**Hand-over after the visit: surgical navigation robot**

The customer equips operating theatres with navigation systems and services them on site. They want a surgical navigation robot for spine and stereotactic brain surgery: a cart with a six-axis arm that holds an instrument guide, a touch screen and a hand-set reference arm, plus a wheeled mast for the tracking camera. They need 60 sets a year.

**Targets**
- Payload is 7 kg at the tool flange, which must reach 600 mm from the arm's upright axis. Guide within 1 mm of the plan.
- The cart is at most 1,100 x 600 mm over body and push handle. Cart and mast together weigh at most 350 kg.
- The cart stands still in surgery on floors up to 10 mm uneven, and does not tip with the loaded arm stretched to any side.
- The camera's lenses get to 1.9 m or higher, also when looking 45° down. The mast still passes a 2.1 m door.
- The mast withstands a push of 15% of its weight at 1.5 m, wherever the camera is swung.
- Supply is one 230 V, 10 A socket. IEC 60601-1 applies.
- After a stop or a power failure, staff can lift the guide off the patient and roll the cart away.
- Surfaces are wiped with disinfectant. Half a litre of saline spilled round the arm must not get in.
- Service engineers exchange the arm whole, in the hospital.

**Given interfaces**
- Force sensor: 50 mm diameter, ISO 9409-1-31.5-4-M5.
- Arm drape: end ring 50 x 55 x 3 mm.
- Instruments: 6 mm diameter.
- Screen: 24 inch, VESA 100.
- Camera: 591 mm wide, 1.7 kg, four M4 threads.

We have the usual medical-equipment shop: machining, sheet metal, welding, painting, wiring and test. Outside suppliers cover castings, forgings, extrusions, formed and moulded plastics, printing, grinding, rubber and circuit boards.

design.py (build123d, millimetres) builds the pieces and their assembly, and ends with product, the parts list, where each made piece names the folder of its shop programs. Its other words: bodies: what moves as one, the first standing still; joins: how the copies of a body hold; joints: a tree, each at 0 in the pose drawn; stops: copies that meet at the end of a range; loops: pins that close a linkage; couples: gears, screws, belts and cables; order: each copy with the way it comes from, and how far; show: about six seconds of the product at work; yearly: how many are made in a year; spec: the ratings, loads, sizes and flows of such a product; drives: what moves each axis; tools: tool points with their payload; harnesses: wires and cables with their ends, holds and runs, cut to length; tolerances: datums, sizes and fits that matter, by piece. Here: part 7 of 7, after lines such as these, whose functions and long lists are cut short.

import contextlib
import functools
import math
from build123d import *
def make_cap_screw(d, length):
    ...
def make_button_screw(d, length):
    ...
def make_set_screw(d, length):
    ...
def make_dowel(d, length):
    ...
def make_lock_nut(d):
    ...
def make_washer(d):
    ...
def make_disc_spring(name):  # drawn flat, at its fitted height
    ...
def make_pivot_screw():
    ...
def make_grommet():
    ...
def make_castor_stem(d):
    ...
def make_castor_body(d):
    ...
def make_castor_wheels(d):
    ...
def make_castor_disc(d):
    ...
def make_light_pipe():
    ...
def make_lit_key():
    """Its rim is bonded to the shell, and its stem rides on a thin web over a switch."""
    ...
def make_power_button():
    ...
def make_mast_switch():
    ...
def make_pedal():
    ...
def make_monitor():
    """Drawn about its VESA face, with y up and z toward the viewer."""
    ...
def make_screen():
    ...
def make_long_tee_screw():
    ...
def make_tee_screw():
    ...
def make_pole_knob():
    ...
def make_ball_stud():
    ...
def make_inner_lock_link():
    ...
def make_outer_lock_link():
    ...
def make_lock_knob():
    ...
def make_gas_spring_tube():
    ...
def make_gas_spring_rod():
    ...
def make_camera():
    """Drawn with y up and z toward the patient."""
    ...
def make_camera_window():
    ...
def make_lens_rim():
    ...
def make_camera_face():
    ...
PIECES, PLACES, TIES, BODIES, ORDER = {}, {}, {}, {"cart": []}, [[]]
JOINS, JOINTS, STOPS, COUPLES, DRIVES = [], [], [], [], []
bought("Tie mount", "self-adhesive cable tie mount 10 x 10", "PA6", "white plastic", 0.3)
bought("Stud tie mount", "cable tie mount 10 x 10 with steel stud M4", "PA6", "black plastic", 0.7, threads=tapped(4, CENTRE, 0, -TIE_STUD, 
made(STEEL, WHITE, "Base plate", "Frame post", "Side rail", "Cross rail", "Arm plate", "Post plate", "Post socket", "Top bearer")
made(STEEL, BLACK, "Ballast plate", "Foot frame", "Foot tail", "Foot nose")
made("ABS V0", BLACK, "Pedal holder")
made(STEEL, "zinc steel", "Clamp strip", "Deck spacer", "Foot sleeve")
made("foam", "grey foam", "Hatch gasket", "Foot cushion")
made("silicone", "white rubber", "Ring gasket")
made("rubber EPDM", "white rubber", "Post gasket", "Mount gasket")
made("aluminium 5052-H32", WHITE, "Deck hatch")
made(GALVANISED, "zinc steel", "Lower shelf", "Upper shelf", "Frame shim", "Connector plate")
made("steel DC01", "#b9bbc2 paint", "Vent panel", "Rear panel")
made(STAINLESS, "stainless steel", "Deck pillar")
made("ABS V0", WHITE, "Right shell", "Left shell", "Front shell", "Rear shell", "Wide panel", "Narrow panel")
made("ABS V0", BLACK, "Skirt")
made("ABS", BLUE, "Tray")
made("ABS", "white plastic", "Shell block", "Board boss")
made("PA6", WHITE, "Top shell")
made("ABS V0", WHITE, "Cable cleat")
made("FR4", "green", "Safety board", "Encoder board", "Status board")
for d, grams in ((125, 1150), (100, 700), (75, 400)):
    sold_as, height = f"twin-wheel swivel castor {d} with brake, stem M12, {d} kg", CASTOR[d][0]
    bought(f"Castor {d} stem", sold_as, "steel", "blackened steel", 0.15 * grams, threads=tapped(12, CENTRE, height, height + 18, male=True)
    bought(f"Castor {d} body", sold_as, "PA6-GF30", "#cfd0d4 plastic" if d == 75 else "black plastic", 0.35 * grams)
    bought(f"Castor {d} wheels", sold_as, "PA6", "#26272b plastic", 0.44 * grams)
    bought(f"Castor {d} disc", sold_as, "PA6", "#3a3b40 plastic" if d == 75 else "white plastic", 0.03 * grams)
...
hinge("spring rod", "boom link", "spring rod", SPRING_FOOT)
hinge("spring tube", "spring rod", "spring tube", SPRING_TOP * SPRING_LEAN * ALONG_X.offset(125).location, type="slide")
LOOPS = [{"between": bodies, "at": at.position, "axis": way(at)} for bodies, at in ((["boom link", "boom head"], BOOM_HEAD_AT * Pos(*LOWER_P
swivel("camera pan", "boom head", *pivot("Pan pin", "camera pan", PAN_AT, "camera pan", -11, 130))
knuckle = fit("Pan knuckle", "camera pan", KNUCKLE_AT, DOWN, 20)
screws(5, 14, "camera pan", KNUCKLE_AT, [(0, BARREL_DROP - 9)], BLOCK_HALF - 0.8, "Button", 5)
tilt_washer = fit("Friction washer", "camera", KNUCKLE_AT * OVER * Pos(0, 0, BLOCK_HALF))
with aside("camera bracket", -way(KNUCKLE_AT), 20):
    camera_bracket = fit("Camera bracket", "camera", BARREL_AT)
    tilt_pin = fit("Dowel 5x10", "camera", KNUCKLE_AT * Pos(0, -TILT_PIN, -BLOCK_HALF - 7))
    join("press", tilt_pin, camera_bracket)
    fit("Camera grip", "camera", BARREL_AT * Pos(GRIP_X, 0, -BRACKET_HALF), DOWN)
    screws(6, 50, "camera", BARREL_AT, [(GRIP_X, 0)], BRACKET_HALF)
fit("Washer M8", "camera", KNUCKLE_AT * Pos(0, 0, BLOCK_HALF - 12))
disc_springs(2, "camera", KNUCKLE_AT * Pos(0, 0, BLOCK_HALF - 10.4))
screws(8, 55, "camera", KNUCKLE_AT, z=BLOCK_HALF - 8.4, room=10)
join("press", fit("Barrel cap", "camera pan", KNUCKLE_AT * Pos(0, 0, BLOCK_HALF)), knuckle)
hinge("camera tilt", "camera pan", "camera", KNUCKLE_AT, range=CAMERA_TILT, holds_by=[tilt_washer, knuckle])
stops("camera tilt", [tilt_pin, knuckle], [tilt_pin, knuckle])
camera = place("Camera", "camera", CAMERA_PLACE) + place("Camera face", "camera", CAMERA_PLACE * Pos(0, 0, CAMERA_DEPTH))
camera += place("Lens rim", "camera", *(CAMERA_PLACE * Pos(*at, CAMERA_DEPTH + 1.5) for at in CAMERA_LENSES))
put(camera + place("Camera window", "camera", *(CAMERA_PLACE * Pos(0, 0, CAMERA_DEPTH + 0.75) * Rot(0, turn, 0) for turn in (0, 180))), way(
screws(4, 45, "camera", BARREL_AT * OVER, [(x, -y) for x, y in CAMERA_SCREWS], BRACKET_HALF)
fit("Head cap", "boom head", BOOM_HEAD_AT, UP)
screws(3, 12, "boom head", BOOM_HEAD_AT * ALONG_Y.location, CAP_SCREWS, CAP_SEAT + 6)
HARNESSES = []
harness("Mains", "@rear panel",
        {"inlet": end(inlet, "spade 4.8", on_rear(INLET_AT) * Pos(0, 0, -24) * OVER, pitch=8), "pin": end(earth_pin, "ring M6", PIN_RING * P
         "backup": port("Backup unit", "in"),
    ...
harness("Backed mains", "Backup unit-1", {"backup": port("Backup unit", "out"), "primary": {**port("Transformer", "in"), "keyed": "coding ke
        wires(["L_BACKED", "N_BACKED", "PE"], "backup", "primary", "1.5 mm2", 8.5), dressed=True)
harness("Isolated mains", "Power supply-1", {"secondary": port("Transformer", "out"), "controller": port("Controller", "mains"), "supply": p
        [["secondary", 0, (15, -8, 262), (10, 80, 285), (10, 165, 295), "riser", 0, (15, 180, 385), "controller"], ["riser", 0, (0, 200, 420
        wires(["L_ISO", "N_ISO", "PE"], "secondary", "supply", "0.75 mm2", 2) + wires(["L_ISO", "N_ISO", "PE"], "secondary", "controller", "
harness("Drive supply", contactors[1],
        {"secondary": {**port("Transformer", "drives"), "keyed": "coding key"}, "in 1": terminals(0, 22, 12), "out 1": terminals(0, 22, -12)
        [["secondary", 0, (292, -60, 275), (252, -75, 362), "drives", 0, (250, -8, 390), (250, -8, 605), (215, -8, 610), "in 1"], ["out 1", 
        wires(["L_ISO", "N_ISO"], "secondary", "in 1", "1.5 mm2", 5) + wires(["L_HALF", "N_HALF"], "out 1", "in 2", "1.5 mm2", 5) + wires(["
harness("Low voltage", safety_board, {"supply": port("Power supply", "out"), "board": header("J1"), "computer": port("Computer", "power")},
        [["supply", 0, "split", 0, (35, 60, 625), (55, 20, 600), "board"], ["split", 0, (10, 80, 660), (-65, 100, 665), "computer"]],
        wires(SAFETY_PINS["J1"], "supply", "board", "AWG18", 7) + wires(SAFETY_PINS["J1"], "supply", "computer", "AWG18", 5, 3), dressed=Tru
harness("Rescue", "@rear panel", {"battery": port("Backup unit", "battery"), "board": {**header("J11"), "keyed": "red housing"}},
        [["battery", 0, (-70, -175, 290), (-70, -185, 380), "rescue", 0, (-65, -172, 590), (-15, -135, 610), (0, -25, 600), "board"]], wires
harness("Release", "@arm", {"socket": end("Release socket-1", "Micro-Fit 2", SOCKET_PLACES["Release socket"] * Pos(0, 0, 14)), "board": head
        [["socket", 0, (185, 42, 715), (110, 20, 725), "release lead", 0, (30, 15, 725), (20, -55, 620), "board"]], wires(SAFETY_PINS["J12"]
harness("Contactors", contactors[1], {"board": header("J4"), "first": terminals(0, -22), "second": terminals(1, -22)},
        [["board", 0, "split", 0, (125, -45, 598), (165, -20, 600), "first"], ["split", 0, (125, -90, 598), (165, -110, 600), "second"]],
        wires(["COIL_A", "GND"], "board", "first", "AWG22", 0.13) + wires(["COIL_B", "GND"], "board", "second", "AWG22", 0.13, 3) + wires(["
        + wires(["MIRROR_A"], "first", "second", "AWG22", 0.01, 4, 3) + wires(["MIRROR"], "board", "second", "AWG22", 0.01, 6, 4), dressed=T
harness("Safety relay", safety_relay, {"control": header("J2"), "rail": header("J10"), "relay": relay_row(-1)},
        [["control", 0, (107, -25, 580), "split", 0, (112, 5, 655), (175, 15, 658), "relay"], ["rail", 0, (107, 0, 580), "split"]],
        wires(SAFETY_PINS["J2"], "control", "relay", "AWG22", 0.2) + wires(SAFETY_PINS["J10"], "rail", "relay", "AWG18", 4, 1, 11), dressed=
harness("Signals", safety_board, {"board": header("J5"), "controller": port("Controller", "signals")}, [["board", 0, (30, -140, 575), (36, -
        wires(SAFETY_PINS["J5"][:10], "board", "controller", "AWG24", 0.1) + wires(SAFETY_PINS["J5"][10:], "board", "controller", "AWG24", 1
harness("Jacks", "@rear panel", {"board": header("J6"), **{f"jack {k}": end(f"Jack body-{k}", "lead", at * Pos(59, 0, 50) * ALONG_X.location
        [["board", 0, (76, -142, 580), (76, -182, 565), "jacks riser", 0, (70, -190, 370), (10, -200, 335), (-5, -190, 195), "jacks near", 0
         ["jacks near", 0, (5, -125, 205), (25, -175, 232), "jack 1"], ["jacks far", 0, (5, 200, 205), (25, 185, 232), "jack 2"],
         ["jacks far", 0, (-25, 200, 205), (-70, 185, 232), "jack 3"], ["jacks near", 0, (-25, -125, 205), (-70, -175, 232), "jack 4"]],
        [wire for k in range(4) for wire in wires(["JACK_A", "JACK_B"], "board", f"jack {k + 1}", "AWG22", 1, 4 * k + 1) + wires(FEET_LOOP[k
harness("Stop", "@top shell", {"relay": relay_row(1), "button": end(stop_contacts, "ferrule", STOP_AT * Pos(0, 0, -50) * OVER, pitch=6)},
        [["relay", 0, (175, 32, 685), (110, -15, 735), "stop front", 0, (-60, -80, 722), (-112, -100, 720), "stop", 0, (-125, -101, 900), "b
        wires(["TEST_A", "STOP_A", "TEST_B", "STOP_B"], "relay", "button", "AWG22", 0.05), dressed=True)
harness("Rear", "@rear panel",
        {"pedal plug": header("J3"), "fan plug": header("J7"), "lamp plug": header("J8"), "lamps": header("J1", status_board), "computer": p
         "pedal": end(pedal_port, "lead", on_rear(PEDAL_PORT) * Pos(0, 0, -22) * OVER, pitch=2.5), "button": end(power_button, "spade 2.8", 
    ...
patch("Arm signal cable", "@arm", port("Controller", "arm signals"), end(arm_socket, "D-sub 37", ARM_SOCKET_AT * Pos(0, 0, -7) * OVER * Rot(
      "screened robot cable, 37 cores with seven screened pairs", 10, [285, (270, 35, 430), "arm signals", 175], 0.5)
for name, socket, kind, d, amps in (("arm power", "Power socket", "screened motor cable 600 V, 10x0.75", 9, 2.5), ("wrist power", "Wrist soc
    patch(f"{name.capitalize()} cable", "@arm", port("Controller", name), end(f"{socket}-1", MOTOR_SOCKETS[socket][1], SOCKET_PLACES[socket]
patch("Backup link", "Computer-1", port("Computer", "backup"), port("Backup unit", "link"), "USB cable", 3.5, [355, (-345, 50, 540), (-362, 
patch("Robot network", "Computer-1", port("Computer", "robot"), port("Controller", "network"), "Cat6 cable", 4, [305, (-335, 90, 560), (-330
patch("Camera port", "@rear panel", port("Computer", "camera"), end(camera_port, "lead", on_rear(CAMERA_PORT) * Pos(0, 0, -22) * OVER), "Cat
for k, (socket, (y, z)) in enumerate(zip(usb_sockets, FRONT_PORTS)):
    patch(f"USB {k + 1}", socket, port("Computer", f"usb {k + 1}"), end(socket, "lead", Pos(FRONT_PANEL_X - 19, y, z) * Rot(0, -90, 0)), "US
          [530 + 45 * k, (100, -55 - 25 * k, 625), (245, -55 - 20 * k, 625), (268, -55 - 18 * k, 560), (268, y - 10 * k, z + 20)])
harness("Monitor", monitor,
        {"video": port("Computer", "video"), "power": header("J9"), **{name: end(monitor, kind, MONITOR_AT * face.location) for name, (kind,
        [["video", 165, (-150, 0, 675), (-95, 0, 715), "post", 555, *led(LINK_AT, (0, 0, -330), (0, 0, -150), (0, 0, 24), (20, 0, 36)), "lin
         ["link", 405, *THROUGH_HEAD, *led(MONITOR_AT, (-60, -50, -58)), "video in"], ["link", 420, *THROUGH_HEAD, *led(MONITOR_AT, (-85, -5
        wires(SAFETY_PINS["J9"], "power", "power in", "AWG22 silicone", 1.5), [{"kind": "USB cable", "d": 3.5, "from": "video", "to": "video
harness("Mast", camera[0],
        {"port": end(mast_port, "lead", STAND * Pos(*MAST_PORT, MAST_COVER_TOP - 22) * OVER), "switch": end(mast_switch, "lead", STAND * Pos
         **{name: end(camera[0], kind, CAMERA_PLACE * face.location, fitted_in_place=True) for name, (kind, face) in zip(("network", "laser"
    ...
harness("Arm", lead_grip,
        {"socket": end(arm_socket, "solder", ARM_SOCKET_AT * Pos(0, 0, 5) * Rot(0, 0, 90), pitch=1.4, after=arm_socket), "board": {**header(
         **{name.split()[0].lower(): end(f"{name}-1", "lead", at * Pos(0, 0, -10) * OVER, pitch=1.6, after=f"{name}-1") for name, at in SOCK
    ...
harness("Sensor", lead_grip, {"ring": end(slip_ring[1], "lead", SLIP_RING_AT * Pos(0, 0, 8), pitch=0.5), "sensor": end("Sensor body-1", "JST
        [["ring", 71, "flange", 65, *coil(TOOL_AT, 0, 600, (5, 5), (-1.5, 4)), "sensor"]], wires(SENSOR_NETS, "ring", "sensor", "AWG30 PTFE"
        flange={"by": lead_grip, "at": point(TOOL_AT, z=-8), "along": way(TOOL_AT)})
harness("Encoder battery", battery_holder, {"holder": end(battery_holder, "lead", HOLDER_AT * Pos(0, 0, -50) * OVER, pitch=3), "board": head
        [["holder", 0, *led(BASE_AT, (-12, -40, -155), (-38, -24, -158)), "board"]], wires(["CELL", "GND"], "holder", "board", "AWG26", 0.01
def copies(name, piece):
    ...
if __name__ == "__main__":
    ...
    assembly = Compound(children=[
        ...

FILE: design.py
        *copies("Light disc spring", make_disc_spring("Light disc spring")),  # Light disc spring
        *copies("Monitor", make_monitor()),  # Monitor
        *copies("Screen", make_screen()),  # Screen
        *copies("Long tee screw", make_long_tee_screw()),  # Long tee screw
        *copies("Tee screw", make_tee_screw()),  # Tee screw
        *copies("Ball stud", make_ball_stud()),  # Ball stud
        *copies("Inner lock link", make_inner_lock_link()),  # Inner lock link
        *copies("Outer lock link", make_outer_lock_link()),  # Outer lock link
        *copies("Lock knob", make_lock_knob()),  # Lock knob
        *copies("Light pipe", make_light_pipe()),  # Light pipe
        *copies("Lit key", make_lit_key()),  # Lit key
        *copies("Power button", make_power_button()),  # Power button
        *copies("Pedal", make_pedal()),  # Pedal
        *copies("Castor 100 stem", make_castor_stem(100)),  # Castor 100 stem
        *copies("Castor 100 body", make_castor_body(100)),  # Castor 100 body
        *copies("Castor 100 wheels", make_castor_wheels(100)),  # Castor 100 wheels
        *copies("Castor 100 disc", make_castor_disc(100)),  # Castor 100 disc
        *copies("Castor 75 stem", make_castor_stem(75)),  # Castor 75 stem
        *copies("Castor 75 body", make_castor_body(75)),  # Castor 75 body
        *copies("Castor 75 wheels", make_castor_wheels(75)),  # Castor 75 wheels
        *copies("Castor 75 disc", make_castor_disc(75)),  # Castor 75 disc
        *copies("Mast switch", make_mast_switch()),  # Mast switch
        *copies("Grommet", make_grommet()),  # Grommet
        *copies("Pole knob", make_pole_knob()),  # Pole knob
        *copies("Gas spring tube", make_gas_spring_tube()),  # Gas spring tube
        *copies("Gas spring rod", make_gas_spring_rod()),  # Gas spring rod
        *copies("Lock nut M8", make_lock_nut(8)),  # Lock nut M8
        *copies("Pivot screw", make_pivot_screw()),  # Pivot screw
        *copies("Washer M8", make_washer(8)),  # Washer M8
        *copies("Washer M5", make_washer(5)),  # Washer M5
        *copies("Camera", make_camera()),  # Camera
        *copies("Camera face", make_camera_face()),  # Camera face
        *copies("Camera window", make_camera_window()),  # Camera window
        *copies("Lens rim", make_lens_rim()),  # Lens rim
        *copies("Cap screw M8x35", make_cap_screw(8, 35)),  # Cap screw M8x35
        *copies("Cap screw M10x55", make_cap_screw(10, 55)),  # Cap screw M10x55
        *copies("Cap screw M6x20", make_cap_screw(6, 20)),  # Cap screw M6x20
        *copies("Cap screw M4x10", make_cap_screw(4, 10)),  # Cap screw M4x10
        *copies("Cap screw M4x6", make_cap_screw(4, 6)),  # Cap screw M4x6
        *copies("Cap screw M3x6", make_cap_screw(3, 6)),  # Cap screw M3x6
        *copies("Button screw M4x8", make_button_screw(4, 8)),  # Button screw M4x8
        *copies("Button screw M4x35", make_button_screw(4, 35)),  # Button screw M4x35

        *copies("Button screw M3x8", make_button_screw(3, 8)),  # Button screw M3x8
        *copies("Cap screw M4x8", make_cap_screw(4, 8)),  # Cap screw M4x8
        *copies("Button screw M5x12", make_button_screw(5, 12)),  # Button screw M5x12
        *copies("Button screw M5x25", make_button_screw(5, 25)),  # Button screw M5x25
        *copies("Cap screw M6x80", make_cap_screw(6, 80)),  # Cap screw M6x80
        *copies("Cap screw M3x16", make_cap_screw(3, 16)),  # Cap screw M3x16
        *copies("Cap screw M4x22", make_cap_screw(4, 22)),  # Cap screw M4x22
        *copies("Dowel 8x16", make_dowel(8, 16)),  # Dowel 8x16
        *copies("Cap screw M4x16", make_cap_screw(4, 16)),  # Cap screw M4x16
        *copies("Cap screw M5x30", make_cap_screw(5, 30)),  # Cap screw M5x30
        *copies("Cap screw M6x16", make_cap_screw(6, 16)),  # Cap screw M6x16
        *copies("Cap screw M4x12", make_cap_screw(4, 12)),  # Cap screw M4x12
        *copies("Cap screw M4x25", make_cap_screw(4, 25)),  # Cap screw M4x25
        *copies("Cap screw M5x16", make_cap_screw(5, 16)),  # Cap screw M5x16
        *copies("Cap screw M3x20", make_cap_screw(3, 20)),  # Cap screw M3x20
        *copies("Cap screw M3x10", make_cap_screw(3, 10)),  # Cap screw M3x10
        *copies("Cap screw M3x12", make_cap_screw(3, 12)),  # Cap screw M3x12
        *copies("Cap screw M3x8", make_cap_screw(3, 8)),  # Cap screw M3x8
        *copies("Set screw M3x6", make_set_screw(3, 6)),  # Set screw M3x6
        *copies("Dowel 5x10", make_dowel(5, 10)),  # Dowel 5x10
        *copies("Dowel 3x10", make_dowel(3, 10)),  # Dowel 3x10
        *copies("Button screw M4x10", make_button_screw(4, 10)),  # Button screw M4x10
        *copies("Dowel 5x12", make_dowel(5, 12)),  # Dowel 5x12
        *copies("Stainless screw M4x12", make_cap_screw(4, 12)),  # Stainless screw M4x12
        *copies("Cap screw M2.5x10", make_cap_screw(2.5, 10)),  # Cap screw M2.5x10
        *copies("Button screw M4x6", make_button_screw(4, 6)),  # Button screw M4x6
        *copies("Cap screw M10x35", make_cap_screw(10, 35)),  # Cap screw M10x35
        *copies("Button screw M4x16", make_button_screw(4, 16)),  # Button screw M4x16
        *copies("Stainless screw M3x8", make_cap_screw(3, 8)),  # Stainless screw M3x8
        *copies("Set screw M6x6", make_set_screw(6, 6)),  # Set screw M6x6
        *copies("Button screw M8x16", make_button_screw(8, 16)),  # Button screw M8x16
        *copies("Button screw M3x6", make_button_screw(3, 6)),  # Button screw M3x6
        *copies("Cap screw M5x55", make_cap_screw(5, 55)),  # Cap screw M5x55
        *copies("Button screw M4x12", make_button_screw(4, 12)),  # Button screw M4x12
        *copies("Cap screw M8x60", make_cap_screw(8, 60)),  # Cap screw M8x60
        *copies("Cap screw M8x50", make_cap_screw(8, 50)),  # Cap screw M8x50
        *copies("Cap screw M5x45", make_cap_screw(5, 45)),  # Cap screw M5x45
        *copies("Cap screw M8x80", make_cap_screw(8, 80)),  # Cap screw M8x80
        *copies("Dowel 5x30", make_dowel(5, 30)),  # Dowel 5x30
        *copies("Button screw M6x30", make_button_screw(6, 30)),  # Button screw M6x30
        *copies("Button screw M8x70", make_button_screw(8, 70)),  # Button screw M8x70
        *copies("Button screw M8x75", make_button_screw(8, 75)),  # Button screw M8x75
        *copies("Button screw M5x14", make_button_screw(5, 14)),  # Button screw M5x14
        *copies("Cap screw M6x50", make_cap_screw(6, 50)),  # Cap screw M6x50
        *copies("Cap screw M8x55", make_cap_screw(8, 55)),  # Cap screw M8x55
        *copies("Cap screw M4x45", make_cap_screw(4, 45)),  # Cap screw M4x45
        *copies("Cap screw M5x14", make_cap_screw(5, 14)),  # Cap screw M5x14
        *copies("Cap screw M2.5x6", make_cap_screw(2.5, 6)),  # Cap screw M2.5x6
    ])

product = {
    "name": "Surgical navigation robot with camera mast",
    "yearly": 60,
    "pieces": PIECES,
    "bodies": BODIES,
    "joins": JOINS,
    "joints": JOINTS,
    "stops": STOPS,
    "loops": LOOPS,
    "couples": COUPLES,
    "drives": DRIVES,
    "tools": [{"on": tool_flange, "at": TOOL_AT.position, "payload_kg": 7}],
    "order": ORDER[0],
    "harnesses": HARNESSES,
    # The marker frame's dowel holes are reamed through frame and holder, which stay a calibrated pair.
    "tolerances": {"together": [["Guide holder", "Tool array"]]},
    "show": [
        {"move": {"feet": 25, "J2": -45, "J3": 5, "J5": 30, "monitor head": 25, "camera tilt": 20}, "seconds": 1.3},
        {"move": {"J1": 45, "J4": 70, "J5": 105, "J6": 90}, "seconds": 1.4},
        {"move": {"J1": 18, "J2": -12, "J3": 10, "J4": 25, "J5": -20, "J6": -25}, "seconds": 1.6},
        {"move": {"J1": 0, "J2": -8, "J3": 0, "J4": 0, "J5": 8, "J6": 0}, "seconds": 1},
        {"move": {"J2": 0, "J5": 0}, "seconds": 0.8},
    ],
    "spec": {"grams": 288000, "volts": 230, "watts": 1900, "mates": [["VESA plate-1", "VESA 100"], [tool_flange, "PCD 31.5"]]},
}
